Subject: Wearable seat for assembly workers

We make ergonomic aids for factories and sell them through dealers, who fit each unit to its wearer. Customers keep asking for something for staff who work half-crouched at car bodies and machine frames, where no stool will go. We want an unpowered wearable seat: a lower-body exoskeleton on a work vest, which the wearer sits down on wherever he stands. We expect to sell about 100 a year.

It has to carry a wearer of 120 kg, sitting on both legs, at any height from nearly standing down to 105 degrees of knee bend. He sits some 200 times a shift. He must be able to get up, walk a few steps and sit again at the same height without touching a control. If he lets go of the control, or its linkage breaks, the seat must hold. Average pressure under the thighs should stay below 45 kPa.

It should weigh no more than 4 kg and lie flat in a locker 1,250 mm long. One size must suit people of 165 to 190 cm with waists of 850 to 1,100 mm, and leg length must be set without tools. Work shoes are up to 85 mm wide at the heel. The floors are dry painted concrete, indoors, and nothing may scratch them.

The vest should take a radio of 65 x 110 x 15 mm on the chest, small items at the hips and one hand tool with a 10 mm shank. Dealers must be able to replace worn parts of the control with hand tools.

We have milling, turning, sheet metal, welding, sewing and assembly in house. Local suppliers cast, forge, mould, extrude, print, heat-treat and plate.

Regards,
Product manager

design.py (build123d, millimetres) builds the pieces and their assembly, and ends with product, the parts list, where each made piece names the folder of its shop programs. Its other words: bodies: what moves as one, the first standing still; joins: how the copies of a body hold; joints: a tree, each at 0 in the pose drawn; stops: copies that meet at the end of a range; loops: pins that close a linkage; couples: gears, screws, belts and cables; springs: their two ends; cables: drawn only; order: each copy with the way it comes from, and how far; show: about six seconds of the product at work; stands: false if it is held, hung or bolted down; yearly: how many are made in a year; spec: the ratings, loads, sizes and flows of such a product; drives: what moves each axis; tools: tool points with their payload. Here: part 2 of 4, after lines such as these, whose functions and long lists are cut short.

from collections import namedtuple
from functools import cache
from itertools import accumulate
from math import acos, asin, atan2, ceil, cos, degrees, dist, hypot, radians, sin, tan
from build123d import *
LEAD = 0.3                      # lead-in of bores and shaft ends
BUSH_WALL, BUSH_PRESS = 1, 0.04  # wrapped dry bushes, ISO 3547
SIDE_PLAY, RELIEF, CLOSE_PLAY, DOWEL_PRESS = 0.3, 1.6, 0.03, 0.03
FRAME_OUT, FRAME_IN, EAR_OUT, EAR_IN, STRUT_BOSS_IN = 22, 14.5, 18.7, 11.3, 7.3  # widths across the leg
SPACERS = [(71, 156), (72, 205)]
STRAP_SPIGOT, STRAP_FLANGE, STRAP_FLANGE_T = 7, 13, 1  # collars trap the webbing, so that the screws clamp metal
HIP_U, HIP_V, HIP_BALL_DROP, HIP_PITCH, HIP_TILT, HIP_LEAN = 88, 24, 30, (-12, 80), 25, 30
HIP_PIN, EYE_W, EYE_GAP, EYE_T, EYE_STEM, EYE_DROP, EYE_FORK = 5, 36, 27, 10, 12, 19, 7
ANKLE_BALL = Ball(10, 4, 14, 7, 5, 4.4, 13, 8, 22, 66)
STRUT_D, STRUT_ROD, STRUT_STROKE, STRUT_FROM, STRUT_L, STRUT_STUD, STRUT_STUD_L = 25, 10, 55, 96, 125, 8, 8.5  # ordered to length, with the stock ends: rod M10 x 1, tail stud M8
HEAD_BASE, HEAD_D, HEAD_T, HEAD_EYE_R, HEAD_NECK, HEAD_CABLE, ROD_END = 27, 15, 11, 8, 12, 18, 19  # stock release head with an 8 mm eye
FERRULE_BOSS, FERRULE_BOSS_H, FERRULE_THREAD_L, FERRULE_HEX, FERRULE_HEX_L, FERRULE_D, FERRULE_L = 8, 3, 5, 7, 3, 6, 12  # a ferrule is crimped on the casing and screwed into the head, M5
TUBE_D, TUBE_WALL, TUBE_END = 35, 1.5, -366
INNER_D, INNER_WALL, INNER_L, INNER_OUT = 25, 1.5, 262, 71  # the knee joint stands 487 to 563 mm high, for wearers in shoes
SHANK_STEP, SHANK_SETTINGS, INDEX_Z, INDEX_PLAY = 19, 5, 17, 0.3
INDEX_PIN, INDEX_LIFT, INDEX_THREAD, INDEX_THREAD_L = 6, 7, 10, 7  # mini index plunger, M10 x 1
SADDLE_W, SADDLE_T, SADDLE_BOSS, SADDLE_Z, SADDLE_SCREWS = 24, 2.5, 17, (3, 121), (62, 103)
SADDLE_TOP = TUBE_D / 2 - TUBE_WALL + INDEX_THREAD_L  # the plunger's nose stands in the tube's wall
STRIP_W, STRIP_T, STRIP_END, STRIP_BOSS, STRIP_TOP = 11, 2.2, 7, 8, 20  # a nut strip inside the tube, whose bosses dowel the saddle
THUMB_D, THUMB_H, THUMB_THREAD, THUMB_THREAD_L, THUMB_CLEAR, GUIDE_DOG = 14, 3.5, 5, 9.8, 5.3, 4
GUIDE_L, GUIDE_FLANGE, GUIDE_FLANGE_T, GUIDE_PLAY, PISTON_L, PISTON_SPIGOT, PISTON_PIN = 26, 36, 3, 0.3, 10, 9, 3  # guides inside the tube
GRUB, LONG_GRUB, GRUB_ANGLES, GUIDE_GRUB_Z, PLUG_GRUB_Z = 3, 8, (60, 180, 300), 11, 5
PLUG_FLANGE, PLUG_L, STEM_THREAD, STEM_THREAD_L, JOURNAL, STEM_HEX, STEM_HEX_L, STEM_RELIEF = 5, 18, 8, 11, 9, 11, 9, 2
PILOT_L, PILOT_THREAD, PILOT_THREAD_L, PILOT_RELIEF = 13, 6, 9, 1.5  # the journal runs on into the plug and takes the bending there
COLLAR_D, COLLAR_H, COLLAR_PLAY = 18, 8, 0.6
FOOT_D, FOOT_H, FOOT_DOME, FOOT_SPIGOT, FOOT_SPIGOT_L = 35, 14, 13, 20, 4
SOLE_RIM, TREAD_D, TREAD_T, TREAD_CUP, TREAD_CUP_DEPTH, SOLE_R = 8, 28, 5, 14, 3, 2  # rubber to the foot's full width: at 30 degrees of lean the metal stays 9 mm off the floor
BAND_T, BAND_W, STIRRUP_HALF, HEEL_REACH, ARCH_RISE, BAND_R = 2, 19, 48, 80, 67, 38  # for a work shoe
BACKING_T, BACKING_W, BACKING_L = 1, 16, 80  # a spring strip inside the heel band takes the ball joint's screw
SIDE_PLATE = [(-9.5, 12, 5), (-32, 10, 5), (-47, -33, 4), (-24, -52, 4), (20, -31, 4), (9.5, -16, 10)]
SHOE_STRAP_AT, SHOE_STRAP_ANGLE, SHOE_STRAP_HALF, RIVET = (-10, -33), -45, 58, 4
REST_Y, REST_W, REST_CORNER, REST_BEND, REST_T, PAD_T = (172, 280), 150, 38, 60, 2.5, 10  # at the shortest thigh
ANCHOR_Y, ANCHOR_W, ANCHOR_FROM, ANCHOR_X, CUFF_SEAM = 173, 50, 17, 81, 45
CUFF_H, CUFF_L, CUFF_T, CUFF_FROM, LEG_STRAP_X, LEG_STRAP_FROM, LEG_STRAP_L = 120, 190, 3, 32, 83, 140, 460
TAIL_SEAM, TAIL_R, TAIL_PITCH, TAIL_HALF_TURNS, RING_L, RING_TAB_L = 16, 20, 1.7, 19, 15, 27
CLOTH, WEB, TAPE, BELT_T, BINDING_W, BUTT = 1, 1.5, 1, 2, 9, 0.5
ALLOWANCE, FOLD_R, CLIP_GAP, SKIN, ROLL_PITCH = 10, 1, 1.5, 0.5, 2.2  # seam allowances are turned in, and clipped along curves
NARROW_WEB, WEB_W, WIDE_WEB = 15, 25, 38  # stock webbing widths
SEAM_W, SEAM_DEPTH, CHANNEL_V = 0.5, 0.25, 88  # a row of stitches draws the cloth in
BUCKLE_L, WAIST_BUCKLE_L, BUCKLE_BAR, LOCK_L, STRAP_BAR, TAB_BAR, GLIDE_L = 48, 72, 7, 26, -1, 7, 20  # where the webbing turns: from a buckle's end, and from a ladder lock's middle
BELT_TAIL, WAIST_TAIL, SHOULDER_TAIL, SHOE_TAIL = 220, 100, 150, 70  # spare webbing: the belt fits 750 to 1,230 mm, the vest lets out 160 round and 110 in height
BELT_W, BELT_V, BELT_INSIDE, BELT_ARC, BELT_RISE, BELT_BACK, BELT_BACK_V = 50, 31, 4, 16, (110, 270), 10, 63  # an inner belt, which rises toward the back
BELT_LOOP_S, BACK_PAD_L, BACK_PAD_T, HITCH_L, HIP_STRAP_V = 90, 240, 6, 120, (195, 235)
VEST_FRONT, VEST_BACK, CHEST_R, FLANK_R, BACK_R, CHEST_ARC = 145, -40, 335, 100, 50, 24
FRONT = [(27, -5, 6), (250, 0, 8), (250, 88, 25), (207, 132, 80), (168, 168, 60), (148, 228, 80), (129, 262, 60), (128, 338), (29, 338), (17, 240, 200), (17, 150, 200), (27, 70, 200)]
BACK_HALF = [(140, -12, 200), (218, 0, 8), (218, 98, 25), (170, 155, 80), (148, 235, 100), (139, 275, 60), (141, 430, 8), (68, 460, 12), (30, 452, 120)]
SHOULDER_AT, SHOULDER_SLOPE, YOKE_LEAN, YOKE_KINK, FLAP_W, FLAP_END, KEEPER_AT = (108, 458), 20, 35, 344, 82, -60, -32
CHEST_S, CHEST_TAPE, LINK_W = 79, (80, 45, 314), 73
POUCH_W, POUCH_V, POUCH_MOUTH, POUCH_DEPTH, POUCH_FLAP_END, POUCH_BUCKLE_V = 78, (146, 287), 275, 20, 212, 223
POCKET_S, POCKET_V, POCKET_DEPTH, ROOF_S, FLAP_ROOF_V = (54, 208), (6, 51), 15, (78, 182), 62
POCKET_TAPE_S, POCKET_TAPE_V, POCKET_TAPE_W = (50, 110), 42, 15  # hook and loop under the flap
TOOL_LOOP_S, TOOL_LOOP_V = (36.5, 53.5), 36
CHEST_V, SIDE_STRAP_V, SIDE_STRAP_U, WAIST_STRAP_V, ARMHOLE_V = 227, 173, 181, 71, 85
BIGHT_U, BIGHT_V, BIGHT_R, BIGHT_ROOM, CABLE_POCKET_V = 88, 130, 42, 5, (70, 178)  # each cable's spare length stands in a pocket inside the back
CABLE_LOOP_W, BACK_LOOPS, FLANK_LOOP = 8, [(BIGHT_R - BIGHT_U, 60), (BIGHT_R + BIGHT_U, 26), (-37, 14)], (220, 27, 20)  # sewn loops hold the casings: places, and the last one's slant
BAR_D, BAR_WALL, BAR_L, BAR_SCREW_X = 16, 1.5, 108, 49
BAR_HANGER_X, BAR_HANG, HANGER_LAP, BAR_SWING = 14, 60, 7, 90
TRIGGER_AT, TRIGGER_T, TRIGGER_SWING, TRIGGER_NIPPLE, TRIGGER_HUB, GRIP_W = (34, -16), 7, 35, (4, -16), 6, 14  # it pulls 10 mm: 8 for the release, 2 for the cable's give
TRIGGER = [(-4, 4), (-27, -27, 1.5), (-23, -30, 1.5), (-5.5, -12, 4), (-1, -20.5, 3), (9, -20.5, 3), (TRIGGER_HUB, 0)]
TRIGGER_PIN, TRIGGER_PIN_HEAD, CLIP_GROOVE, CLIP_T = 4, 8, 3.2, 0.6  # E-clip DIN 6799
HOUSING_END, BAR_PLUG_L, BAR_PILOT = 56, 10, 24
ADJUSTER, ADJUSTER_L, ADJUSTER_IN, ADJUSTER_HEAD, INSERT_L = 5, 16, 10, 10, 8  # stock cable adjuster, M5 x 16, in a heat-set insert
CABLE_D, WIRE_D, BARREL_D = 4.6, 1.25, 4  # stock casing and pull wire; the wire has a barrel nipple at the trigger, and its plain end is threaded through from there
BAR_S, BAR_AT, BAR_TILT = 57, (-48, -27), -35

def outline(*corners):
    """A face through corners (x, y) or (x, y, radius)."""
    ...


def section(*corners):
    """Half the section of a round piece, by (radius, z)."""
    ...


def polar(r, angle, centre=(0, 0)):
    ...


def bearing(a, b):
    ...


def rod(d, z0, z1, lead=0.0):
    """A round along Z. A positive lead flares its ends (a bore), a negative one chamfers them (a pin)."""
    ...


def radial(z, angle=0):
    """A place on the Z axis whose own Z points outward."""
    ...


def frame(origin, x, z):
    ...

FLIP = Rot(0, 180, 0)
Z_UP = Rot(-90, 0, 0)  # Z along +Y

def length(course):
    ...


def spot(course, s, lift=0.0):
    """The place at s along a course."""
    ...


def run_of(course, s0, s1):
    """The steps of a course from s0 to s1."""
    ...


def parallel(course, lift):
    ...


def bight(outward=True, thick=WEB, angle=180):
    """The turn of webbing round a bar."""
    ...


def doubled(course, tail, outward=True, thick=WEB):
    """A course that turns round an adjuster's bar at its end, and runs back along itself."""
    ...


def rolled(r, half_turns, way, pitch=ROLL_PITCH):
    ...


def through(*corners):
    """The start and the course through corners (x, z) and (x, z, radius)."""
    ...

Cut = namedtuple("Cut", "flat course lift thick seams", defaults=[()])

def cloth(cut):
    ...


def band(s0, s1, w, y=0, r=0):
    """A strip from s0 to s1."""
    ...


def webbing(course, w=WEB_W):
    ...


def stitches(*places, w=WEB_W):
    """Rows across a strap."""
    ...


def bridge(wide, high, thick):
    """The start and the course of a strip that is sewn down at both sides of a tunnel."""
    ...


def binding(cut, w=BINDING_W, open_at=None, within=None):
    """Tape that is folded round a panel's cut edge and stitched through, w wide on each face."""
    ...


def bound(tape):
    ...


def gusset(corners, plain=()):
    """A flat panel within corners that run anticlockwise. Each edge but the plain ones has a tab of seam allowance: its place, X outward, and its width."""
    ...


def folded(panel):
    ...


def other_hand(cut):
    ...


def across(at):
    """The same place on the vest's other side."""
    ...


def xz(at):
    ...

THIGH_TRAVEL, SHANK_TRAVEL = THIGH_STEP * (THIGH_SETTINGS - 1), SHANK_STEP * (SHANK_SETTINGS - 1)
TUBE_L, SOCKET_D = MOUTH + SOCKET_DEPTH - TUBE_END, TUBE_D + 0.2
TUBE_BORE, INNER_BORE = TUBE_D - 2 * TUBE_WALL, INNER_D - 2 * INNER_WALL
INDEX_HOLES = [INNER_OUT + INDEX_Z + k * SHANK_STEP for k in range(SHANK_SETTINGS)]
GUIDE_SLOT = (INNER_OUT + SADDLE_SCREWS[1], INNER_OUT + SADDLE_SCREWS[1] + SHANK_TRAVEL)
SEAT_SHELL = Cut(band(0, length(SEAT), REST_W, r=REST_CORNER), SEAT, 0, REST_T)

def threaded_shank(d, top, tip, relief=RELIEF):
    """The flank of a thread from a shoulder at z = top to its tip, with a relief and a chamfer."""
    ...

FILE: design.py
@cache
def make_lower_tube():
    with BuildPart() as part:
        add(rod(TUBE_D, 0, TUBE_L))
        Hole(TUBE_BORE / 2)
        for at, d in [(radial(INDEX_Z), INDEX_THREAD + 0.1), *[(radial(z), STRIP_BOSS + 0.2) for z in SADDLE_SCREWS], *[(radial(GUIDE_GRUB_Z, a), GRUB) for a in GRUB_ANGLES]]:
            add(at * rod(d, 0, TUBE_D), mode=Mode.SUBTRACT)
    return part.part


@cache
def make_inner_tube():
    with BuildPart() as part:
        add(rod(INNER_D, 0, INNER_L))
        Hole(INNER_BORE / 2)
        for at, d in [*[(radial(z), INDEX_PIN + INDEX_PLAY) for z in INDEX_HOLES], *[(radial(PLUG_GRUB_Z, a), GRUB + 0.1) for a in GRUB_ANGLES]]:
            add(at * rod(d, 0, INNER_D), mode=Mode.SUBTRACT)
        add(radial(INNER_L - PISTON_SPIGOT / 2, 90) * rod(PISTON_PIN, -INNER_D, INNER_D), mode=Mode.SUBTRACT)
        with BuildSketch(Plane.YZ):  # the guide screw's slot
            with Locations((0, sum(GUIDE_SLOT) / 2)):
                SlotCenterToCenter(SHANK_TRAVEL, GUIDE_DOG + INDEX_PLAY, rotation=90)
        extrude(amount=INNER_D, mode=Mode.SUBTRACT)
    return part.part


@cache
def make_saddle():
    with BuildPart() as part:
        extrude(Plane.YZ * Rot(0, 0, 90) * band(*SADDLE_Z, SADDLE_W, r=3), amount=SADDLE_TOP, dir=(1, 0, 0))
        add(rod(TUBE_D + 2 * SADDLE_T, 0, TUBE_L), mode=Mode.INTERSECT)
        with Locations(*[radial(z) for z in (INDEX_Z, *SADDLE_SCREWS)]):
            add(rod(SADDLE_BOSS, 0, SADDLE_TOP))
        add([rod(TUBE_D, 0, TUBE_L), radial(INDEX_Z) * rod(INDEX_THREAD, 0, SADDLE_TOP)], mode=Mode.SUBTRACT)
        with Locations(*[radial(z) for z in SADDLE_SCREWS]):
            add([rod(THUMB_CLEAR, 0, SADDLE_TOP), rod(STRIP_BOSS + 0.1, 0, STRIP_TOP + 0.5)], mode=Mode.SUBTRACT)
    return part.part


STRIP_FACE = round((TUBE_BORE ** 2 - STRIP_W ** 2) ** 0.5 / 2, 2)


@cache
def make_nut_strip():
    """Both thumb screws draw it against the tube's bore, and so clamp the saddle."""
    with BuildPart() as part:
        extrude(Plane.YZ.offset(STRIP_FACE) * Rot(0, 0, 90) * band(SADDLE_SCREWS[0] - STRIP_END, SADDLE_SCREWS[1] + STRIP_END, STRIP_W, r=3), amount=STRIP_T, dir=(-1, 0, 0))
        with Locations(*[radial(z) for z in SADDLE_SCREWS]):
            add(rod(STRIP_BOSS, STRIP_FACE, STRIP_TOP))
            add(rod(THUMB_THREAD, 0, STRIP_TOP), mode=Mode.SUBTRACT)
    return part.part


THUMB_SCREW = [(0, THUMB_H), (THUMB_D / 2 - 0.5, THUMB_H), (THUMB_D / 2, THUMB_H - 0.5), (THUMB_D / 2, 0), *threaded_shank(THUMB_THREAD, 0, -THUMB_THREAD_L)]
DOG_TIP = INNER_BORE / 2 - 0.5 - SADDLE_TOP
GUIDE_SCREW = [*THUMB_SCREW, (GUIDE_DOG / 2, DOG_TIP + LEAD), (GUIDE_DOG / 2 - LEAD, DOG_TIP), (0, DOG_TIP)]
SADDLE_SCREW = [*THUMB_SCREW, (0, -THUMB_THREAD_L)]


@cache
def make_guide_screw():
    with BuildPart() as part:
        revolve(section(*GUIDE_SCREW), Axis.Z)
    return part.part


@cache
def make_saddle_screw():
    with BuildPart() as part:
        revolve(section(*SADDLE_SCREW), Axis.Z)
    return part.part


def flanged(d, long, flange, thick):
    """The flank of a spigot above z = 0 and its flange below."""
    return [(flange / 2 - LEAD, -thick), (flange / 2, -thick + LEAD), (flange / 2, 0), (d / 2, 0), (d / 2, long - 0.5), (d / 2 - 0.5, long)]


GUIDE = flanged(TUBE_BORE - 0.4, GUIDE_L, GUIDE_FLANGE, GUIDE_FLANGE_T)
PISTON = flanged(INNER_BORE - 0.3, PISTON_SPIGOT, TUBE_BORE - GUIDE_PLAY, PISTON_L)
PLUG = flanged(INNER_BORE - 0.3, PLUG_L, INNER_D, PLUG_FLANGE)
PISTON_BORE, GRUB_L = 16, 4


@cache
def make_guide_bush():
    """Its set screws run through the tube's wall and on into the acetal, which locks them."""
    with BuildPart() as part:
        revolve(section((0, -GUIDE_FLANGE_T), *GUIDE, (0, GUIDE_L)), Axis.Z)
        add(rod(INNER_D + GUIDE_PLAY, -GUIDE_L, GUIDE_L, LEAD), mode=Mode.SUBTRACT)
        for at, d in [(radial(INDEX_Z), INDEX_PIN + 2 * INDEX_PLAY), *[(radial(GUIDE_GRUB_Z, a), GRUB) for a in GRUB_ANGLES]]:
            add(at * rod(d, 0, TUBE_D), mode=Mode.SUBTRACT)
    return part.part


@cache
def make_guide_piston():
    """The inner tube's upper guide."""
    with BuildPart() as part:
        revolve(section((0, -PISTON_L), *PISTON, (0, PISTON_SPIGOT)), Axis.Z)
        Hole(PISTON_BORE / 2)
        add(radial(PISTON_SPIGOT / 2, 90) * rod(PISTON_PIN, -INNER_D, INNER_D), mode=Mode.SUBTRACT)
    return part.part


# ======== Foot
@cache
def make_foot_plug():
    """Its set screws lock the stem, and their outer ends stand in the tube's holes as pins."""
    with BuildPart() as part:
        revolve(section((0, -PLUG_FLANGE), *PLUG, (0, PLUG_L)), Axis.Z)
        Hole(PILOT_THREAD / 2)
        add(rod(JOURNAL, -PLUG_FLANGE, PILOT_L - PLUG_FLANGE), mode=Mode.SUBTRACT)
        for a in GRUB_ANGLES:
            add(radial(PLUG_GRUB_Z, a) * rod(GRUB, 0, INNER_D), mode=Mode.SUBTRACT)
    return part.part


JOURNAL_L, JOURNAL_R, STEM_TOP = COLLAR_H + COLLAR_PLAY, (JOURNAL - CLOSE_PLAY) / 2, PILOT_L + PILOT_THREAD_L
STEM_FOOT = -JOURNAL_L - STEM_HEX_L
STEM_UPPER = [*reversed(threaded_shank(PILOT_THREAD, PILOT_L, STEM_TOP, PILOT_RELIEF)), (JOURNAL_R - 0.5, PILOT_L), (JOURNAL_R, PILOT_L - 0.5), (JOURNAL_R, -JOURNAL_L)]
STEM_LOWER = threaded_shank(STEM_THREAD, STEM_FOOT, STEM_FOOT - STEM_THREAD_L, STEM_RELIEF)


@cache
def make_foot_stem():
    with BuildPart() as part:
        revolve(section((0, STEM_TOP), *STEM_UPPER, (STEM_LOWER[0][0], -JOURNAL_L), *STEM_LOWER, (0, STEM_FOOT - STEM_THREAD_L)), Axis.Z)
        with BuildSketch(Plane.XY.offset(STEM_FOOT)):
            RegularPolygon(STEM_HEX / 2, 6, major_radius=False)
        extrude(amount=STEM_HEX_L)
    return part.part


@cache
def make_stirrup_collar():
    with BuildPart() as part:
        add(rod(COLLAR_D, -COLLAR_H / 2, COLLAR_H / 2, -LEAD))
        add(rod(JOURNAL, -COLLAR_H / 2, COLLAR_H / 2, LEAD), mode=Mode.SUBTRACT)
        add(radial(0) * rod(ANKLE_BALL.thread, 0, COLLAR_D), mode=Mode.SUBTRACT)
    return part.part


@cache
def make_foot():
    with BuildPart() as part:
        end = -FOOT_H - FOOT_SPIGOT_L
        revolve(section((0, 0), (FOOT_D / 2, 0, FOOT_DOME), (FOOT_D / 2, -FOOT_H), (FOOT_SPIGOT / 2, -FOOT_H), (FOOT_SPIGOT / 2, end + 0.5), (FOOT_SPIGOT / 2 - 0.5, end), (0, end)), Axis.Z)
        Hole(STEM_THREAD / 2)
    return part.part


@cache
def make_sole():
    floor, seat = -SOLE_RIM - TREAD_T, FOOT_SPIGOT / 2 + 0.1
    with BuildPart() as part:
        revolve(section((0, -FOOT_SPIGOT_L), (seat, -FOOT_SPIGOT_L), (seat, 0), (FOOT_D / 2, 0), (FOOT_D / 2, -SOLE_RIM, SOLE_R), (TREAD_D / 2, -SOLE_RIM, 0.5), (TREAD_D / 2, floor, SOLE_R),
                        (TREAD_CUP / 2, floor, 1), (TREAD_CUP / 2 - 1, floor + TREAD_CUP_DEPTH, 1), (0, floor + TREAD_CUP_DEPTH)), Axis.Z)
    return part.part


# ======== Control bar
@cache
def make_control_bar():
    with BuildPart() as part:
        add(radial(0) * rod(BAR_D, -BAR_L / 2, BAR_L / 2))
        add(radial(0) * rod(BAR_D - 2 * BAR_WALL, -BAR_L / 2, BAR_L / 2), mode=Mode.SUBTRACT)
        for x in (-BAR_SCREW_X, BAR_SCREW_X):
            add(Pos(x, 0) * Z_UP * rod(3.2, -BAR_D, BAR_D), mode=Mode.SUBTRACT)
        add(Pos(BAR_HANGER_X, 0) * rod(RIVET + 0.1, -BAR_D, BAR_D), mode=Mode.SUBTRACT)
    return part.part


CABLE_Y = TRIGGER_AT[1] + TRIGGER_NIPPLE[1]
ADJUSTER_AT = Pos(HOUSING_END, CABLE_Y) * radial(0)


@cache
def make_bar_plug():
    with BuildPart() as part:
        add(radial(0) * rod(BAR_D - 2 * BAR_WALL - 0.4, BAR_L / 2 - BAR_PLUG_L, BAR_L / 2, -LEAD))
        add(Pos(BAR_SCREW_X, 0) * Z_UP * rod(3.4, -BAR_D, BAR_D), mode=Mode.SUBTRACT)
    return part.part


@cache
def make_trigger_housing():
    x, y = TRIGGER_AT
    pulled = [polar(hypot(*c[:2]), bearing((0, 0), c) - TRIGGER_SWING) for c in TRIGGER[:2]]
    with BuildPart() as part:
        side = outline((x - 12, -5), (BAR_L / 2, -5), (HOUSING_END, -12), (HOUSING_END, CABLE_Y - 6, 1), (x + 7, CABLE_Y - 6, 3), (x + 4, y - 7, 5), (x - 6, y - 7, 5), (x - 12, y + 1, 2))
        extrude(side, amount=GRIP_W / 2, both=True)
        add(radial(0) * rod(BAR_D, 0, BAR_L), mode=Mode.SUBTRACT)
        with BuildSketch():  # at rest the trigger lies on the wall, and when pulled its blade lies on the roof
            with Locations(TRIGGER_AT):
                Circle(TRIGGER_HUB + SIDE_PLAY)
            add(Pos(x + 0.04, y + 0.04) * outline(*pulled, (pulled[1][0], -40), (TRIGGER[-2][0], -40), TRIGGER[-2][:2], TRIGGER[-1]))
        extrude(amount=TRIGGER_T / 2 + SIDE_PLAY, both=True, mode=Mode.SUBTRACT)
        add(Pos(x, y) * rod(TRIGGER_PIN + 0.1, -GRIP_W, GRIP_W), mode=Mode.SUBTRACT)
        with Locations(ADJUSTER_AT):
            add([rod(ADJUSTER + 1, -INSERT_L, 0), rod(ADJUSTER + 0.5, -ADJUSTER_L, 0)], mode=Mode.SUBTRACT)
        add(Pos(BAR_SCREW_X, 0) * Z_UP * rod(2.3, -BAR_PILOT, 0), mode=Mode.SUBTRACT)
    return part.part


@cache
def make_bar_clamp():
    with BuildPart() as part:
        extrude(band(BAR_SCREW_X - 20, BAR_L / 2, 4, BAR_D / 2 + 0.5, r=1), amount=4, both=True)
        add(radial(0) * rod(BAR_D, 0, BAR_L), mode=Mode.SUBTRACT)
        add(Pos(BAR_SCREW_X, 0) * Z_UP * rod(3.2, 0, BAR_D), mode=Mode.SUBTRACT)
    return part.part


@cache
def make_trigger():
    with BuildPart() as part:
        with BuildSketch():
            add(outline(*TRIGGER))
            Circle(TRIGGER_HUB)
            Circle(TRIGGER_PIN / 2 + 0.15, mode=Mode.SUBTRACT)
            with Locations(TRIGGER_NIPPLE):
                Circle(BARREL_D / 2 + 0.1, mode=Mode.SUBTRACT)
        extrude(amount=TRIGGER_T / 2, both=True)
        # the wire swings in this slit about its barrel nipple, which goes in from the side, with the wire in the slot
        extrude(Pos(*TRIGGER_NIPPLE) * outline((-0.9, 0), (-0.9, -9), (9, -9), polar(10, TRIGGER_SWING + 5), (-0.5, 1)), amount=0.9, both=True, mode=Mode.SUBTRACT)
        extrude(Pos(*TRIGGER_NIPPLE) * band(-0.9, 0.9, 9, -4.5), amount=TRIGGER_T, dir=(0, 0, 1), mode=Mode.SUBTRACT)
    return part.part


CLIP_AT = -GRIP_W - SIDE_PLAY
TRIGGER_AXLE = [(TRIGGER_PIN / 2 - LEAD, CLIP_AT - 2), (TRIGGER_PIN / 2, CLIP_AT - 2 + LEAD), (TRIGGER_PIN / 2, 0), (TRIGGER_PIN_HEAD / 2, 0), (TRIGGER_PIN_HEAD / 2, 1), (TRIGGER_PIN_HEAD / 2 - 0.5, 1.5)]


@cache
def make_trigger_pin():
    with BuildPart() as part:
        revolve(section((0, TRIGGER_AXLE[0][1]), *TRIGGER_AXLE, (0, TRIGGER_AXLE[-1][1])), Axis.Z)
        with BuildSketch(Plane.XY.offset(CLIP_AT)):
            Circle(TRIGGER_PIN)
            Circle(CLIP_GROOVE / 2, mode=Mode.SUBTRACT)
        extrude(amount=-CLIP_T - 0.1, mode=Mode.SUBTRACT)
    return part.part


# ======== Vest: woven nylon, cut flat and sewn. The girth starts at the middle of the chest and runs round the wearer's left.
# Panels meet on seam allowances, outer edges are bound with folded tape, and the laser seals the rest. Cloth keeps the curves in which it lies
FLANK = [(CHEST_R, CHEST_ARC), 3, (FLANK_R, 90 - CHEST_ARC)]
FRONT_AT = Pos(0, 0, VEST_FRONT)
SIDE_U, SIDE_Z = xz(FRONT_AT * spot(FLANK, length(FLANK)))
SIDE = [SIDE_Z - VEST_BACK - BACK_R, (BACK_R, 90)]
GIRTH = [*FLANK, *SIDE, 2 * (SIDE_U - BACK_R), *reversed(SIDE), *reversed(FLANK)]
BACK_S, SIDE_S, BOUND = length(GIRTH) / 2, length(FLANK) + SIDE[0] / 2, CLOTH + TAPE
UPWARD = frame((0, 0, 0), (0, 1, 0), (0, 0, 1))
CHEST = FRONT_AT * spot(GIRTH, CHEST_S) * UPWARD


def drilled(cut, *holes):
    with BuildSketch() as flat:
        add(cut.flat)
        for s, y, d in holes:
            with Locations((s, y)):
                Circle(d / 2, mode=Mode.SUBTRACT)
    return cut._replace(flat=flat.sketch.face())


def on_girth(s0, s1, lift=BOUND):
    """The place and the course of a strap that lies round the vest from s0 to s1."""
    at, course = FRONT_AT * spot(GIRTH, s0, lift), parallel(run_of(GIRTH, *sorted((s0, s1))), lift)
    return (at, course) if s0 < s1 else (at * Rot(0, 0, 180), course[::-1])


LEFT_FRONT = Cut(outline(*FRONT), GIRTH, 0, CLOTH, [band(35, 238, SEAM_W, CHANNEL_V)])
RIGHT_FRONT = other_hand(LEFT_FRONT)
beyond = lambda s, v: outline((s, v), (2 * BACK_S, v), (2 * BACK_S, 500), (s, 500))
LEFT_FRONT_BINDING = binding(LEFT_FRONT, open_at=beyond(CHEST_S - CHEST_TAPE[0] / 2 - BUTT, ARMHOLE_V))
LEFT_ARMHOLE_BINDING = binding(LEFT_FRONT, within=beyond(CHEST_S + CHEST_TAPE[0] / 2 + BUTT, ARMHOLE_V + BUTT))
RIGHT_FRONT_BINDING, RIGHT_ARMHOLE_BINDING = other_hand(LEFT_FRONT_BINDING), other_hand(LEFT_ARMHOLE_BINDING)
BACK = Cut(outline(*[(BACK_S + c[0], *c[1:]) for c in BACK_HALF], *[(BACK_S - c[0], *c[1:]) for c in reversed(BACK_HALF)]), GIRTH, 0, CLOTH)
HEM_BINDING, BACK_BINDING = binding(BACK, open_at=beyond(0, ARMHOLE_V)), binding(BACK, within=beyond(0, ARMHOLE_V + BUTT))
tape_s = (CHEST_S - CHEST_TAPE[0] / 2, CHEST_S + CHEST_TAPE[0] / 2)
CHEST_REFLECTOR = Cut(band(*tape_s, CHEST_TAPE[1]), GIRTH, CLOTH, TAPE, [band(tape_s[0] + 1, tape_s[1] - 1, SEAM_W, way * (CHEST_TAPE[1] / 2 - 2.5)) for way in (1, -1)])

# Every adjuster has a sewn loop on one bar, and a strap with a free tail on the other. The chest strap's tail is rolled up.
LEFT_CHEST_AT, course = on_girth(45, BUCKLE_L / 2 - BUCKLE_BAR)
LEFT_CHEST_STRAP = webbing([*course, bight(), 8, (8, -15), 9])
RIGHT_CHEST_AT, course = on_girth(58, BUCKLE_L / 2 - BUCKLE_BAR)
RIGHT_CHEST_STRAP = webbing([*doubled(course, 24), *rolled(9, 7, 1)])
WAIST_LOCK_AT = FRONT_AT * spot(GIRTH, SIDE_S, BOUND) * Rot(0, 0, 180)
WAIST_TAB_AT, course = on_girth(SIDE_S - 45, SIDE_S - TAB_BAR)
WAIST_TAB = webbing(doubled(course, 25))
WAIST_STRAP_AT, course = on_girth(SIDE_S + WAIST_TAIL, SIDE_S - STRAP_BAR)
WAIST_STRAP = webbing(doubled(course, WAIST_TAIL))
HEM_STRAP, HEM_AT = Cut(band(0, 40, WEB_W), [40], 0, WEB), FRONT_AT * spot(GIRTH, SIDE_S + 52, BOUND) * UPWARD * Pos(-30, 0)

# The belt runs in a loop inside each front. Its ends turn round the buckle's ladder bars, and their tails lie inside it
WAIST_AT, BELT_FLANK = FRONT_AT * Pos(0, 0, -BELT_INSIDE), [*FLANK[:2], (FLANK_R, BELT_ARC)]
belt_u, belt_z = xz(WAIST_AT * spot(BELT_FLANK, length(BELT_FLANK)))
turned = radians(CHEST_ARC + BELT_ARC)
BELT_FLANK.append(((belt_z - BELT_BACK) / (1 + cos(turned)), 180 - degrees(turned)))
WAIST = [*BELT_FLANK, 2 * (belt_u - BELT_FLANK[-1][0] * sin(turned)), *reversed(BELT_FLANK)]
WAIST_S = length(WAIST) / 2
BELT_MIDDLE = WAIST_AT * spot(WAIST, WAIST_S, -BELT_T)
half = doubled(parallel(run_of(WAIST, WAIST_S, 2 * WAIST_S - WAIST_BUCKLE_L / 2 + BUCKLE_BAR), -BELT_T), BELT_TAIL, False, BELT_T)
BELT_AT = BELT_MIDDLE * Rot(0, 0, 180) * spot(half, length(half)) * Rot(0, 0, 180)
spine = [(0, BELT_V), (length(half) - WAIST_S + BELT_RISE[0], BELT_V, 150), (length(half) - WAIST_S + BELT_RISE[1], BELT_BACK_V, 150)]
spine += [(2 * length(half) - c[0], *c[1:]) for c in reversed(spine)]
BELT = Cut(outline(*[(c[0], c[1] + way * BELT_W / 2, *c[2:]) for way in (-1, 1) for c in spine[::-way]]), [*reversed(half[1:]), 2 * half[0], *half[1:]], 0, BELT_T)
BACK_PAD = Cut(band(WAIST_S - BACK_PAD_L / 2, WAIST_S + BACK_PAD_L / 2, BELT_W, BELT_BACK_V, r=8), WAIST, -BELT_T - BACK_PAD_T, BACK_PAD_T)
HITCH_PATCH = Cut(band(WAIST_S - HITCH_L / 2, WAIST_S + HITCH_L / 2, BELT_W, BELT_BACK_V), WAIST, 0, TAPE)  # loop tape for the leg straps' hook tape
low, high, deep = BELT_V - BELT_W / 2 - 2.5, BELT_V + BELT_W / 2 + 2.5, BELT_INSIDE + 4 * BELT_T + 0.3

at, course = through((-2, TAPE), (low, TAPE, 3), (low, deep, 1.5), (high, deep, 1.5), (high, 0, 3), (CHANNEL_V + 2, 0))
BELT_LOOP_AT, BELT_LOOP = FRONT_AT * spot(GIRTH, BELT_LOOP_S) * frame((0, 0, 0), (0, 1, 0), (0, 0, -1)) * at, webbing(course)

# A hip strap comes down from the vest's back over the belt, goes round the hip eye's pin and up again through a tri-glide.
# Its rolled tail lets the leg down by 120 mm
LOOP_R, LOOP_FLARE, LOOP_SIDE = HIP_PIN / 2 + 0.05, 14, 9
GLIDE_V = HIP_V + (6 + LOOP_R) * sin(radians(LOOP_FLARE)) + LOOP_SIDE * cos(radians(LOOP_FLARE)) + GLIDE_L / 2
neck, belt_top = (6 + LOOP_R) * cos(radians(LOOP_FLARE)) - 6 - LOOP_SIDE * sin(radians(LOOP_FLARE)), BELT_BACK_V + BELT_W / 2
at, course = through((-HIP_STRAP_V[1], VEST_BACK), (-HIP_STRAP_V[0], VEST_BACK, 10), (-belt_top - 6, BELT_BACK - WEB, 10), (-GLIDE_V - 17, BELT_BACK - WEB, 4), (-GLIDE_V - 12, neck, 4), (GLIDE_L / 2 - GLIDE_V, neck))
HIP_STRAP_AT = frame((HIP_U, 0, 0), (0, -1, 0), (0, 0, 1)) * at
HIP_STRAP = webbing([*course, (6, -LOOP_FLARE), LOOP_SIDE, (LOOP_R, 180 + 2 * LOOP_FLARE), LOOP_SIDE, (6, -LOOP_FLARE), 40, *rolled(13, 9, -1)])
GLIDE_AT = frame((HIP_U, GLIDE_V, WEB + neck), (0, 1, 0), (0, 0, -1))

leave = FRONT_AT * spot(GIRTH, 158, BOUND)
SIDE_STRAP_AT, course = through(xz(leave * Pos(-28, 0)), (*xz(leave * Pos((SIDE_STRAP_U - leave.position.X) / Plane(leave).x_dir.X, 0)), 12), (SIDE_STRAP_U, VEST_BACK - CLOTH, 10), (115, VEST_BACK - CLOTH))
SIDE_STRAP = webbing(course, WIDE_WEB)._replace(seams=stitches(4, 24, w=WIDE_WEB))  # elastic

# Shoulders: an elastic link rises from each front to a yoke. A flap from the back lies loose over the yoke, and the shoulder strap draws the two together
KINK = degrees(asin(sin(radians(YOKE_LEAN)) * cos(radians(SHOULDER_SLOPE))))
LINK_LIFT = -(LINK_W / 2) ** 2 / (2 * CHEST_R)
SHOULDER = Pos(*SHOULDER_AT) * Rot(0, 0, -SHOULDER_SLOPE) * frame((0, 0, 0), (0, 1, 0), (0, 0, -1))
kink = (YOKE_KINK - TAPE / sin(radians(KINK)), LINK_LIFT)  # the link lies under the yoke's binding
ELASTIC_AT, course = through((YOKE_KINK - 22, LINK_LIFT), (*kink, 12), polar(44, -KINK, kink))
ELASTIC = Cut(band(0, length(course), LINK_W), course, -WEB, WEB)
YOKE_FOOT = xz(SHOULDER.inverse() * CHEST * Pos(YOKE_KINK, 0, LINK_LIFT))
on_yoke = lambda h: (h, YOKE_FOOT[1] + (h - YOKE_FOOT[0]) * tan(radians(YOKE_LEAN)))
FLAP_LIFT = BOUND + TAPE
STRAP_LIFT = FLAP_LIFT + BOUND
lap = -VEST_BACK - STRAP_LIFT
YOKE_AT, OVER_SHOULDER = through((-72, lap), (-5, lap, 33), (*on_yoke(-15), 28), on_yoke(YOKE_FOOT[0]))
yoke_s = lambda h: length(OVER_SHOULDER) - (h - YOKE_FOOT[0]) / cos(radians(YOKE_LEAN))
LEFT_YOKE = Cut(outline((TAPE, -38), (length(OVER_SHOULDER), -37), (yoke_s(-89), 45), (yoke_s(-30), 38), (TAPE, 38)), OVER_SHOULDER, 0, CLOTH)
LEFT_YOKE_BINDING = binding(LEFT_YOKE, open_at=band(-1, 2 * BINDING_W, BUTT))
RIGHT_YOKE, RIGHT_YOKE_BINDING = other_hand(LEFT_YOKE), other_hand(LEFT_YOKE_BINDING)
SHOULDER_FLAP = Cut(outline((0, -FLAP_W / 2), (yoke_s(FLAP_END), -FLAP_W / 2, 30), (yoke_s(FLAP_END), FLAP_W / 2, 30), (0, FLAP_W / 2)), OVER_SHOULDER, FLAP_LIFT, CLOTH)
FLAP_BINDING = binding(SHOULDER_FLAP, 6, open_at=band(-2, OVER_SHOULDER[0] + 12, 200))
keeper_s = (yoke_s(KEEPER_AT) - 6, yoke_s(KEEPER_AT) + 6)
KEEPER = Cut(band(*keeper_s, 46), OVER_SHOULDER, STRAP_LIFT + WEB, WEB, [band(keeper_s[0] + 1, keeper_s[1] - 1, SEAM_W, way * 18) for way in (1, -1)])


def shoulder_lock(outward, skew):
    """The ladder lock's place on the flap's edge, X up the strap."""
    v, z = polar(STRAP_LIFT, 90 - KINK, (YOKE_KINK, LINK_LIFT))
    return CHEST * Pos(v, -outward, z) * Rot(0, KINK, 0) * Rot(0, 0, -skew) * Pos(LOCK_RISE, 0)


def shoulder_strap(*tail):
    """From its seam on the yoke round the lock's bar; the tail hangs down over the chest."""
    return webbing([*YOKE_RUN, bight(), *run_of([LOCK_RISE - 6, *tail, SHOULDER_TAIL], 0, SHOULDER_TAIL)])


LOCK_RISE = 59
LEFT_LOCK_AT, RIGHT_LOCK_AT = shoulder_lock(3, 13), shoulder_lock(8, 9)
YOKE_RUN_AT, YOKE_RUN = through((3 - LOCK_RISE, BOUND - STRAP_LIFT), (-22, BOUND - STRAP_LIFT, 8), (-14, 0, 8), (STRAP_BAR, 0))
LEFT_SHOULDER_STRAP, RIGHT_SHOULDER_STRAP = shoulder_strap((15, 20 - KINK), 62, (15, -19)), shoulder_strap((15, -KINK))
SHOULDER_TAB_AT, SHOULDER_TAB = Pos(54, 0) * Rot(0, 0, 180), webbing([54 - TAB_BAR, bight(), 7, (8, -15), 7])

# Chest pouch: its foot is turned under and sewn to the front, and a gusset closes each side. The flap is sewn to the front alone, above the mouth, and is buckled down
POUCH_BASE = CHEST * Pos(0, 0, CLOTH)
sag = (POUCH_W / 2 - ALLOWANCE) ** 2 / (2 * CHEST_R)
POUCH_SIDE = [(POUCH_V[0] + POUCH_DEPTH, POUCH_DEPTH), (POUCH_MOUTH, POUCH_DEPTH)]
POUCH_AT, course = through((POUCH_V[0] + CLOTH + ALLOWANCE, CLOTH), (POUCH_V[0] + CLOTH, CLOTH, FOLD_R), (*POUCH_SIDE[0], 6), POUCH_SIDE[1])
fold, half = length(course[:2]), POUCH_W / 2
edge = [(0, half - ALLOWANCE - CLIP_GAP), (fold, half - ALLOWANCE - CLIP_GAP), (fold, half), (length(course), half)]
POUCH = Cut(outline(*edge, *[(s, -y) for s, y in reversed(edge)]), course, 0, CLOTH,
            [*stitches(length(course[:4]) + 1, w=POUCH_W - 2), *[band(fold + 1, fold + 19, SEAM_W, way * (half - 8)) for way in (1, -1)]])
OUTER_POUCH_GUSSET = gusset([(POUCH_V[0] - sag, -sag), (POUCH_MOUTH, -sag), *reversed(POUCH_SIDE)], plain=[1])
INNER_POUCH_GUSSET = other_hand(OUTER_POUCH_GUSSET)
flap_z = POUCH_DEPTH + BOUND
POUCH_FLAP_AT, course = through((POUCH_FLAP_END - TAPE, flap_z), (POUCH_V[1], flap_z, 5), (POUCH_V[1], CLOTH, FOLD_R), (POUCH_V[1] - ALLOWANCE, CLOTH))
POUCH_FLAP = Cut(outline((TAPE, -half, 25), (length(course), -half), (length(course), half), (TAPE, half, 25)), course, 0, CLOTH)
POUCH_BINDING = binding(POUCH_FLAP, 6, open_at=band(length(course[:3]) - 6, length(course) + 2, 200))
POUCH_TOP = flap_z + BOUND
LOWER_POUCH_STRAP_AT, course = through((172, POUCH_DEPTH + CLOTH), (188, POUCH_DEPTH + CLOTH, 10), (198, POUCH_TOP, 10), (POUCH_BUCKLE_V - 14, POUCH_TOP))
LOWER_POUCH_STRAP = webbing(course)._replace(seams=stitches(10))
UPPER_POUCH_STRAP_AT, course = through((POUCH_BUCKLE_V + 14, POUCH_TOP), (246, POUCH_TOP, 15), (252, POUCH_TOP - TAPE, 15), (268, POUCH_TOP - TAPE))
UPPER_POUCH_STRAP = webbing(course)._replace(seams=stitches(27))

# Hip pockets: the ends are turned under and sewn to the front, a gusset closes the bottom, and the top is open.
# The flap hangs by a gusset of its own from the front, above the mouth, and hook and loop hold it down
on_front = lambda s, lift: xz(FRONT_AT * spot(GIRTH, s, CLOTH + lift))
ends = [on_front(s, CLOTH) for s in POCKET_S]
swell = [(*on_front(POCKET_S[0] + 8, POCKET_DEPTH), 8), (*on_front(105, POCKET_DEPTH + 2), 250), (*on_front(144, POCKET_DEPTH + 2), 100),
         (*on_front(176, POCKET_DEPTH + 2), 60), (*on_front(POCKET_S[1] - 8, POCKET_DEPTH - 1), 8)]
BELLY_AT, BELLY = through(ends[0], *swell, ends[1])
POCKET_AT, course = through(on_front(POCKET_S[0] + ALLOWANCE, CLOTH), (*ends[0], FOLD_R), *swell, (*ends[1], FOLD_R), on_front(POCKET_S[1] - ALLOWANCE, CLOTH))
folds, clipped = (length(course[:2]), length(course[:-2])), POCKET_V[0] + ALLOWANCE + CLIP_GAP
LEFT_POCKET = Cut(outline((0, clipped), (folds[0], clipped), (folds[0], POCKET_V[0]), (folds[1], POCKET_V[0]), (folds[1], clipped), (length(course), clipped), (length(course), POCKET_V[1]), (0, POCKET_V[1])), course, 0, CLOTH)
LEFT_POCKET_FLAP = Cut(outline((22, 70), (25, 17, 16), (length(BELLY) - 31, 27, 16), (length(BELLY) - 27, 80)), BELLY, BOUND, CLOTH)
LEFT_POCKET_BINDING = binding(LEFT_POCKET_FLAP, 7, open_at=band(length(BELLY) - 42, length(BELLY), BUTT, 50))
top_stitch = outline((31, 60.5), (length(BELLY) - 37, 69.3), (length(BELLY) - 37, 69.3 + SEAM_W), (31, 60.5 + SEAM_W))
LEFT_POCKET_REFLECTOR = Cut(Face(LEFT_POCKET_FLAP.flat.outer_wire().offset_2d(-7.3, kind=Kind.INTERSECTION)), BELLY, BOUND + CLOTH, TAPE, [top_stitch])
POCKET_LOOP_TAPE, FLAP_HOOK_TAPE = (Cut(band(*POCKET_TAPE_S, POCKET_TAPE_W), BELLY, lift, SKIN) for lift in (CLOTH, CLOTH + SKIN))


def level_gusset(inner, outer, lift, plain=()):
    """A gusset between places on the front and places on a pocket's swell. Its X is the vest's, and its tabs point down."""
    return gusset([*[on_front(s, 0) for s in inner], *[xz(BELLY_AT * spot(BELLY, s, lift)) for s in reversed(outer)]], plain)


def evenly(a, b, parts):
    return [a + (b - a) * k / parts for k in range(parts + 1)]


RIGHT_POCKET_GUSSET = level_gusset(evenly(*POCKET_S, 10), evenly(BELLY[0] + 4, length(BELLY) - BELLY[-1] - 4, 10), 0)
LEFT_FLAP_GUSSET = level_gusset(evenly(*ROOF_S, 7), evenly(32, length(BELLY) - 38, 7), BOUND, plain=[7, 15])
LEFT_POCKET_GUSSET, RIGHT_FLAP_GUSSET, RIGHT_POCKET, RIGHT_POCKET_FLAP, RIGHT_POCKET_BINDING, RIGHT_POCKET_REFLECTOR = map(
    other_hand, (RIGHT_POCKET_GUSSET, LEFT_FLAP_GUSSET, LEFT_POCKET, LEFT_POCKET_FLAP, LEFT_POCKET_BINDING, LEFT_POCKET_REFLECTOR))
POCKET_FLOOR_AT, FLAP_ROOF_AT = Pos(0, POCKET_V[0]) * Rot(0, 0, 180) * Rot(90, 0, 0), Pos(0, FLAP_ROOF_V) * Rot(90, 0, 0)
s0, s1, over = TOOL_LOOP_S[0] + WEB, TOOL_LOOP_S[1] - 2 * WEB, 2 * WEB + 0.1  # its ends lap, and are sewn down together
TOOL_LOOP_AT, course = through(on_front(s0 + ALLOWANCE, WEB), (*on_front(s0, WEB), WEB), (*on_front(s0, POCKET_DEPTH), 6), (*on_front(s1, POCKET_DEPTH), 6), (*on_front(s1, over), WEB), on_front(s1 - ALLOWANCE, over))
TOOL_LOOP = webbing(course, WIDE_WEB)

# Inside the vest each casing runs through sewn loops, and its spare length stands as a bight in a flat pocket
INSIDE_BACK, CABLE_LIFT = Pos(0, 0, VEST_BACK), CABLE_D / 2 + 0.3
at, course = bridge(2 * (BIGHT_R + BIGHT_ROOM), 2 * CABLE_LIFT, SKIN)
CABLE_POCKET_AT, CABLE_POCKET = INSIDE_BACK * Pos(BIGHT_U, sum(CABLE_POCKET_V) / 2) * at, Cut(band(0, length(course), CABLE_POCKET_V[1] - CABLE_POCKET_V[0]), course, 0, SKIN)
CABLE_LOOP_START, course = bridge(CABLE_LOOP_W, 2 * CABLE_LIFT, WEB)
CABLE_LOOP = webbing(course, NARROW_WEB)
CABLE_LOOPS = [*[INSIDE_BACK * Pos(*p) for p in BACK_LOOPS], across(FRONT_AT * spot(GIRTH, FLANK_LOOP[0]) * Pos(0, FLANK_LOOP[1]) * UPWARD * FLIP * Rot(0, 0, -FLANK_LOOP[2]))]  # Y along the casing

# The webbing by which the control bar hangs from the right pocket
BAR = across(BELLY_AT * spot(BELLY, BAR_S, CLOTH + WEB + BAR_D / 2)) * Rot(0, 0, 180) * Pos(*BAR_AT) * Rot(0, 0, BAR_TILT)
BAR_HANGER = drilled(Cut(band(0, BAR_HANG + HANGER_LAP, WEB_W), [BAR_HANG + HANGER_LAP], 0, WEB), (HANGER_LAP, 0, RIVET + 0.2))
BAR_HANGER_AT = BAR * frame((BAR_HANGER_X, -HANGER_LAP, -BAR_D / 2), (0, 1, 0), (0, 0, -1))

# ======== Soft goods on the legs
ANCHOR_AT, course = through((ANCHOR_FROM, FRAME_OUT), (ANCHOR_X, FRAME_OUT, 2), (ANCHOR_X, -FRAME_OUT, 2), (ANCHOR_FROM, -FRAME_OUT))
screw_s = SPACERS[0][0] - ANCHOR_FROM
CUFF_ANCHOR = drilled(Cut(band(0, length(course), ANCHOR_W, ANCHOR_Y), course, 0, WEB), *[(s, SPACERS[0][1], STRAP_SPIGOT + 0.3) for s in (screw_s, length(course) - screw_s)])
CUFF_Z = FRAME_OUT + 2 * WEB + CUFF_T


def cuff(*corners):
    """A padded cuff, its binding and its hook-and-loop band, which runs on to a box stitch on the anchor."""
    at, course = through((ANCHOR_FROM + CUFF_SEAM, CUFF_Z), *corners)
    start = ANCHOR_FROM + CUFF_SEAM - CUFF_FROM
    course = run_of(course, 0, start + CUFF_L)
    pad = Cut(band(start, start + CUFF_L, CUFF_H, r=22), course, 0, CUFF_T)
    return Pos(0, ANCHOR_Y) * at, pad, binding(pad, 6, open_at=band(0, start + 12, CUFF_SEAM + 1)), Cut(band(0, start + CUFF_L - 6.3, CUFF_SEAM), course, CUFF_T, WEB)


RIGHT_CUFF_AT, RIGHT_CUFF, RIGHT_CUFF_BINDING, RIGHT_CUFF_BAND = cuff((-84, CUFF_Z, 22), (-84, 82, 22), (-20, 75))
LEFT_CUFF_AT, LEFT_CUFF, LEFT_CUFF_BINDING, LEFT_CUFF_BAND = cuff((15, CUFF_Z, 12), (15, 106, 12), (58, 106, 12), (58, CUFF_Z))
# A tail of self-gripping tape, with hooks and loops on one face, is rolled up inside each cuff. It goes on round seat and thigh, through a ring on the anchor's other side, and back onto itself.
# Cuff and tail reach 865 mm, and the way round a thigh of 700 mm is 760, which leaves 100 mm to press down
CUFF_TAIL = webbing([TAIL_SEAM, *rolled(TAIL_R, TAIL_HALF_TURNS, -1, TAIL_PITCH)], WIDE_WEB)
TAILS_AT = [at * spot(pad.course, length(pad.course), -TAPE) * FLIP for at, pad in ((RIGHT_CUFF_AT, RIGHT_CUFF), (LEFT_CUFF_AT, LEFT_CUFF))]
RING_TAB_AT = frame((ANCHOR_FROM, ANCHOR_Y, -FRAME_OUT - WEB), (1, 0, 0), (0, 0, -1))
RING_TAB = webbing([RING_TAB_L, bight(), 5, (4, -30), 1.6, (4, 30), RING_TAB_L - 11], WIDE_WEB)


def leg_strap(side, spare, top):
    at, course = through((LEG_STRAP_FROM, FRAME_OUT + WEB), (167, FRAME_OUT + WEB, 4), (169, 56, 20), (196, REST_W / 2 + 1, 20), (top, REST_W / 2 + 1))
    rows = stitches(4, *[length(course) - s for s in (4, 24)], w=WIDE_WEB)
    strap = webbing(run_of(spare(course, LEG_STRAP_L - length(course)), 0, LEG_STRAP_L), WIDE_WEB)._replace(seams=rows)
    return frame((LEG_STRAP_X, 0, 0), (0, 1, 0), (0, 0, -side)) * at, drilled(strap, (SPACERS[0][1] - LEG_STRAP_FROM, side * (SPACERS[0][0] - LEG_STRAP_X), STRAP_SPIGOT + 0.3))


RIGHT_LEG_STRAP_AT, RIGHT_LEG_STRAP = leg_strap(1, lambda course, tail: [*course, bight(), tail / 2 - 7, bight(False), tail], 280)
LEFT_LEG_STRAP_AT, LEFT_LEG_STRAP = leg_strap(-1, doubled, 350)

SEAT_PAD = SEAT_SHELL._replace(lift=REST_T, thick=PAD_T)  # firm foam, flush with the shell's rim; 590 N bear on it with 37 kPa
PAD_COVER = SEAT_SHELL._replace(lift=REST_T + PAD_T, thick=SKIN)  # a skin of grip rubber, laminated to the closed-cell foam

# ======== Stirrup: ABS strip, bent hot
ARCH_FOOT, HEEL_HALF = min(c[1] for c in SIDE_PLATE) - 1, STIRRUP_HALF + BAND_T
ARCH_AT, course = through((ARCH_FOOT, STIRRUP_HALF), (ARCH_RISE - BAND_T, STIRRUP_HALF, BAND_R), (ARCH_RISE - BAND_T, -STIRRUP_HALF, BAND_R), (ARCH_FOOT, -STIRRUP_HALF))
near, far = (lambda x, y, *r: (y - ARCH_FOOT, -x, *r)), (lambda x, y, *r: (length(course) - y + ARCH_FOOT, -x, *r))


STIRRUP_ARCH = drilled(Cut(outline(*[near(*c) for c in SIDE_PLATE], *[far(*c) for c in reversed(SIDE_PLATE)]), course, 0, BAND_T),
                       *[(*side(*p), RIVET + 0.1) for side in (near, far) for p in ((0, 0), SHOE_STRAP_AT)])
HEEL_AT, course = through((-BAND_W / 2, HEEL_HALF), (HEEL_REACH - BAND_T, HEEL_HALF, BAND_R), (HEEL_REACH - BAND_T, -HEEL_HALF, BAND_R), (-BAND_W / 2, -HEEL_HALF))
HEEL_BAND = drilled(Cut(band(0, length(course), BAND_W, r=BAND_W / 2 - 0.5), course, 0, BAND_T), *[(s, 0, RIVET + 0.1) for s in (BAND_W / 2, length(course) - BAND_W / 2)],
                    heel_hole := (length(course) / 2, 0, ANKLE_BALL.thread + 0.3))
HEEL_BACKING = drilled(Cut(band((length(course) - BACKING_L) / 2, (length(course) + BACKING_L) / 2, BACKING_W, r=4), course, -BACKING_T, BACKING_T), heel_hole)
SHOE_LOOP = Pos(*SHOE_STRAP_AT) * Rot(0, 0, SHOE_STRAP_ANGLE)
bar_z = BUCKLE_L / 2 - BUCKLE_BAR
SHOE_STRAP_START, course = through((SHOE_STRAP_HALF, 3 - bar_z), *[(x * SHOE_STRAP_HALF, z * HEEL_HALF, 22) for x, z in ((1, -1), (-1, -1), (-1, 1), (1, 1))], (SHOE_STRAP_HALF, bar_z))
rivet_s = [length(course[:k]) + course[k] / 2 for k in (2, 6)]
# One end is sewn to the buckle; the other turns round its ladder bar, and the tail lies folded in two
SHOE_STRAP = drilled(webbing(doubled(doubled(course, SHOE_TAIL), SHOE_TAIL - 10, False)), *[(s, 0, RIVET + 0.1) for s in rivet_s])


@cache
def make_vest_back():
    return cloth(BACK)


@cache
def make_back_binding():
    return bound(BACK_BINDING)


@cache
def make_left_front():
    return cloth(LEFT_FRONT)


@cache
def make_right_front():
    return cloth(RIGHT_FRONT)


@cache
def make_left_front_binding():
    return bound(LEFT_FRONT_BINDING)


@cache
def make_right_front_binding():
    return bound(RIGHT_FRONT_BINDING)


@cache
def make_left_armhole_binding():
    return bound(LEFT_ARMHOLE_BINDING)


@cache
def make_right_armhole_binding():
    return bound(RIGHT_ARMHOLE_BINDING)


@cache
def make_hem_binding():
    return bound(HEM_BINDING)


@cache
def make_chest_reflector():
    return cloth(CHEST_REFLECTOR)


@cache
def make_belt():
    return cloth(BELT)


@cache
def make_back_pad():
    return cloth(BACK_PAD)


@cache
def make_hitch_patch():
    return cloth(HITCH_PATCH)


@cache
def make_belt_loop():
    return cloth(BELT_LOOP)


@cache
def make_hip_strap():
    return cloth(HIP_STRAP)


@cache
def make_left_chest_strap():
    return cloth(LEFT_CHEST_STRAP)


@cache
def make_right_chest_strap():
    return cloth(RIGHT_CHEST_STRAP)


@cache
def make_waist_strap():
    return cloth(WAIST_STRAP)


@cache
def make_waist_tab():
    return cloth(WAIST_TAB)


@cache
def make_hem_strap():
    return cloth(HEM_STRAP)


@cache
def make_side_strap():
    return cloth(SIDE_STRAP)


@cache
def make_elastic():
    return cloth(ELASTIC)


@cache
def make_left_yoke():
    return cloth(LEFT_YOKE)


@cache
def make_right_yoke():
    return cloth(RIGHT_YOKE)


@cache
def make_left_yoke_binding():
    return bound(LEFT_YOKE_BINDING)


@cache
def make_right_yoke_binding():
    return bound(RIGHT_YOKE_BINDING)


@cache
def make_shoulder_flap():
    return cloth(SHOULDER_FLAP)


@cache
def make_flap_binding():
    return bound(FLAP_BINDING)


@cache
def make_keeper():
    return cloth(KEEPER)


@cache
def make_shoulder_tab():
    return cloth(SHOULDER_TAB)


@cache
def make_left_shoulder_strap():
    return cloth(LEFT_SHOULDER_STRAP)


@cache
def make_right_shoulder_strap():
    return cloth(RIGHT_SHOULDER_STRAP)


@cache
def make_pouch():
    return cloth(POUCH)


@cache
def make_outer_pouch_gusset():
    return folded(OUTER_POUCH_GUSSET)


@cache
def make_inner_pouch_gusset():
    return folded(INNER_POUCH_GUSSET)


@cache
def make_pouch_flap():
    return cloth(POUCH_FLAP)


@cache
def make_pouch_binding():
    return bound(POUCH_BINDING)


@cache
def make_lower_pouch_strap():
    return cloth(LOWER_POUCH_STRAP)


@cache
def make_upper_pouch_strap():
    return cloth(UPPER_POUCH_STRAP)


@cache
def make_left_pocket():
    return cloth(LEFT_POCKET)


@cache
def make_right_pocket():
    return cloth(RIGHT_POCKET)


@cache
def make_left_pocket_gusset():
    return folded(LEFT_POCKET_GUSSET)


@cache
def make_right_pocket_gusset():
    return folded(RIGHT_POCKET_GUSSET)


@cache
def make_left_flap_gusset():
    return folded(LEFT_FLAP_GUSSET)


@cache
def make_right_flap_gusset():
    return folded(RIGHT_FLAP_GUSSET)


@cache
def make_pocket_loop_tape():
    return cloth(POCKET_LOOP_TAPE)


@cache
def make_flap_hook_tape():
    return cloth(FLAP_HOOK_TAPE)


@cache
def make_cable_pocket():
    return cloth(CABLE_POCKET)


@cache
def make_cable_loop():
    return cloth(CABLE_LOOP)


@cache
def make_left_pocket_flap():
    return cloth(LEFT_POCKET_FLAP)


@cache
def make_right_pocket_flap():
    return cloth(RIGHT_POCKET_FLAP)


@cache
def make_left_pocket_binding():
    return bound(LEFT_POCKET_BINDING)


@cache
def make_right_pocket_binding():
    return bound(RIGHT_POCKET_BINDING)


@cache
def make_left_pocket_reflector():
    return cloth(LEFT_POCKET_REFLECTOR)


@cache
def make_right_pocket_reflector():
    return cloth(RIGHT_POCKET_REFLECTOR)


@cache
def make_tool_loop():
    return cloth(TOOL_LOOP)


@cache
def make_bar_hanger():
    return cloth(BAR_HANGER)


@cache
def make_cuff_anchor():
    return cloth(CUFF_ANCHOR)


@cache
def make_right_cuff():
    return cloth(RIGHT_CUFF)


@cache
def make_right_cuff_binding():
    return bound(RIGHT_CUFF_BINDING)


@cache
def make_right_cuff_band():
    return cloth(RIGHT_CUFF_BAND)


@cache
def make_left_cuff():
    return cloth(LEFT_CUFF)


@cache
def make_left_cuff_binding():
    return bound(LEFT_CUFF_BINDING)


@cache
def make_left_cuff_band():
    return cloth(LEFT_CUFF_BAND)


@cache
def make_cuff_tail():
    return cloth(CUFF_TAIL)


@cache
def make_ring_tab():
    return cloth(RING_TAB)


@cache
def make_right_leg_strap():
    return cloth(RIGHT_LEG_STRAP)


@cache
def make_left_leg_strap():
    return cloth(LEFT_LEG_STRAP)


@cache
def make_seat_pad():
    return cloth(SEAT_PAD)


@cache
def make_pad_cover():
    return cloth(PAD_COVER)


@cache
def make_stirrup_arch():
    return cloth(STIRRUP_ARCH)


@cache
def make_heel_band():
    return cloth(HEEL_BAND)


@cache
def make_heel_backing():
    return cloth(HEEL_BACKING)


@cache
def make_shoe_strap():
    return cloth(SHOE_STRAP)


# ======== Bought parts
def socket_key(af, top, depth):
    return Solid.extrude(Pos(0, 0, top) * outline(*[polar(af / 2 / cos(radians(30)), 60 * k) for k in range(6)]), (0, 0, -depth))


def hexagon(af, z0, z1):
    return socket_key(af, z1, z1 - z0)


@cache
def make_button_screw(d, long):
    """ISO 7380."""
    with BuildPart() as part:
        revolve(section((0, 0.55 * d), (0.38 * d, 0.55 * d), (0.8 * d, 0.36 * d, 0.6 * d), (0.95 * d, 0.1 * d), (0.95 * d, 0), (d / 2, 0), (d / 2, 0.12 * d - long), (0.38 * d, -long), (0, -long)), Axis.Z)
        add(socket_key(0.6 * d, 0.55 * d, 0.35 * d), mode=Mode.SUBTRACT)
    return part.part


@cache
def make_sunk_screw(d, long):
    """ISO 10642."""
    with BuildPart() as part:
        revolve(section((0, 0), (1.12 * d, 0), (d / 2, -0.62 * d), (d / 2, 0.1 * d - long), (0.4 * d, -long), (0, -long)), Axis.Z)
        add(socket_key(0.62 * d, 0, 0.45 * d), mode=Mode.SUBTRACT)
    return part.part


@cache
def make_cap_screw(d, long):
    """ISO 4762."""
    with BuildPart() as part:
        revolve(section((0, d), (0.79 * d, d), (0.875 * d, 0.9 * d), (0.875 * d, 0), (d / 2, 0), (d / 2, 0.12 * d - long), (0.38 * d, -long), (0, -long)), Axis.Z)
        add(socket_key(0.75 * d, d, 0.55 * d), mode=Mode.SUBTRACT)
    return part.part


@cache
def make_set_screw(long):
    with BuildPart() as part:
        add(rod(GRUB, -long, 0, -LEAD))
        add(socket_key(1.5, 0, 1.5), mode=Mode.SUBTRACT)
    return part.part


@cache
def make_tapping_screw():
    with BuildPart() as part:
        revolve(section((0, 2.4), (2.8, 2.4, 1.6), (2.8, 0), (1.45, 0), (1.45, -29.7), (0.3, -32), (0, -32)), Axis.Z)
    return part.part


@cache
def make_rivet(grip):
    with BuildPart() as part:
        revolve(section((0, 2.4), (3.5, 2.4, 2.3), (3.5, 0), (RIVET / 2, 0), (RIVET / 2, -grip), (3.5, -grip), (3.5, -grip - 2.4, 2.3), (0, -grip - 2.4)), Axis.Z)
    return part.part


@cache
def make_dowel(d, long):
    with BuildPart() as part:
        add(rod(d, 0, long, -LEAD))
    return part.part


@cache
def make_spring_pin(d, long):
    """ISO 8752, as driven."""
    with BuildPart() as part:
        add(rod(d + DOWEL_PRESS, -long / 2, long / 2, -LEAD))
        Hole(0.3 * d)
    return part.part


@cache
def make_e_clip():
    with BuildPart() as part:
        with BuildSketch():
            Circle(3.5)
            Circle(CLIP_GROOVE / 2, mode=Mode.SUBTRACT)
            add(band(0, 4, 2.7), mode=Mode.SUBTRACT)
        extrude(amount=CLIP_T)
    return part.part


@cache
def make_thin_nut(d, af, high):
    """ISO 4035."""
    with BuildPart() as part:
        add(hexagon(af, 0, high))
        Hole(d / 2)
    return part.part


@cache
def make_insert(d):
    with BuildPart() as part:
        add(rod(d + 1, -INSERT_L, 0))
        Hole(d / 2)
    return part.part


@cache
def make_cable_adjuster():
    """Its mouth is rolled over the crimped end of the casing, which it turns on and can't leave."""
    with BuildPart() as part:
        add([rod(ADJUSTER, -ADJUSTER_L, 0), rod(8, 0, ADJUSTER_HEAD, -0.5)])
        add([rod(2, -ADJUSTER_L, 2), rod(CABLE_D + 0.4, 2, ADJUSTER_HEAD)], mode=Mode.SUBTRACT)
    return part.part


@cache
def make_casing_ferrule():
    with BuildPart() as part:
        add([rod(ADJUSTER, -FERRULE_THREAD_L, 0), hexagon(FERRULE_HEX, 0, FERRULE_HEX_L), rod(FERRULE_D, 0, FERRULE_L)])
        add([rod(2, -FERRULE_THREAD_L, 2), rod(CABLE_D, 2, FERRULE_L)], mode=Mode.SUBTRACT)
    return part.part


@cache
def make_bush(bore, long):
    with BuildPart() as part:
        add(rod(bore + 2 * BUSH_WALL + BUSH_PRESS, -long / 2, long / 2, -LEAD))
        Hole(bore / 2 + 0.02)
    return part.part


PISTON_AT, FERRULE_AT = STRUT_FROM + 12, Pos(-HEAD_CABLE, HEAD_BASE + FERRULE_BOSS_H) * Z_UP
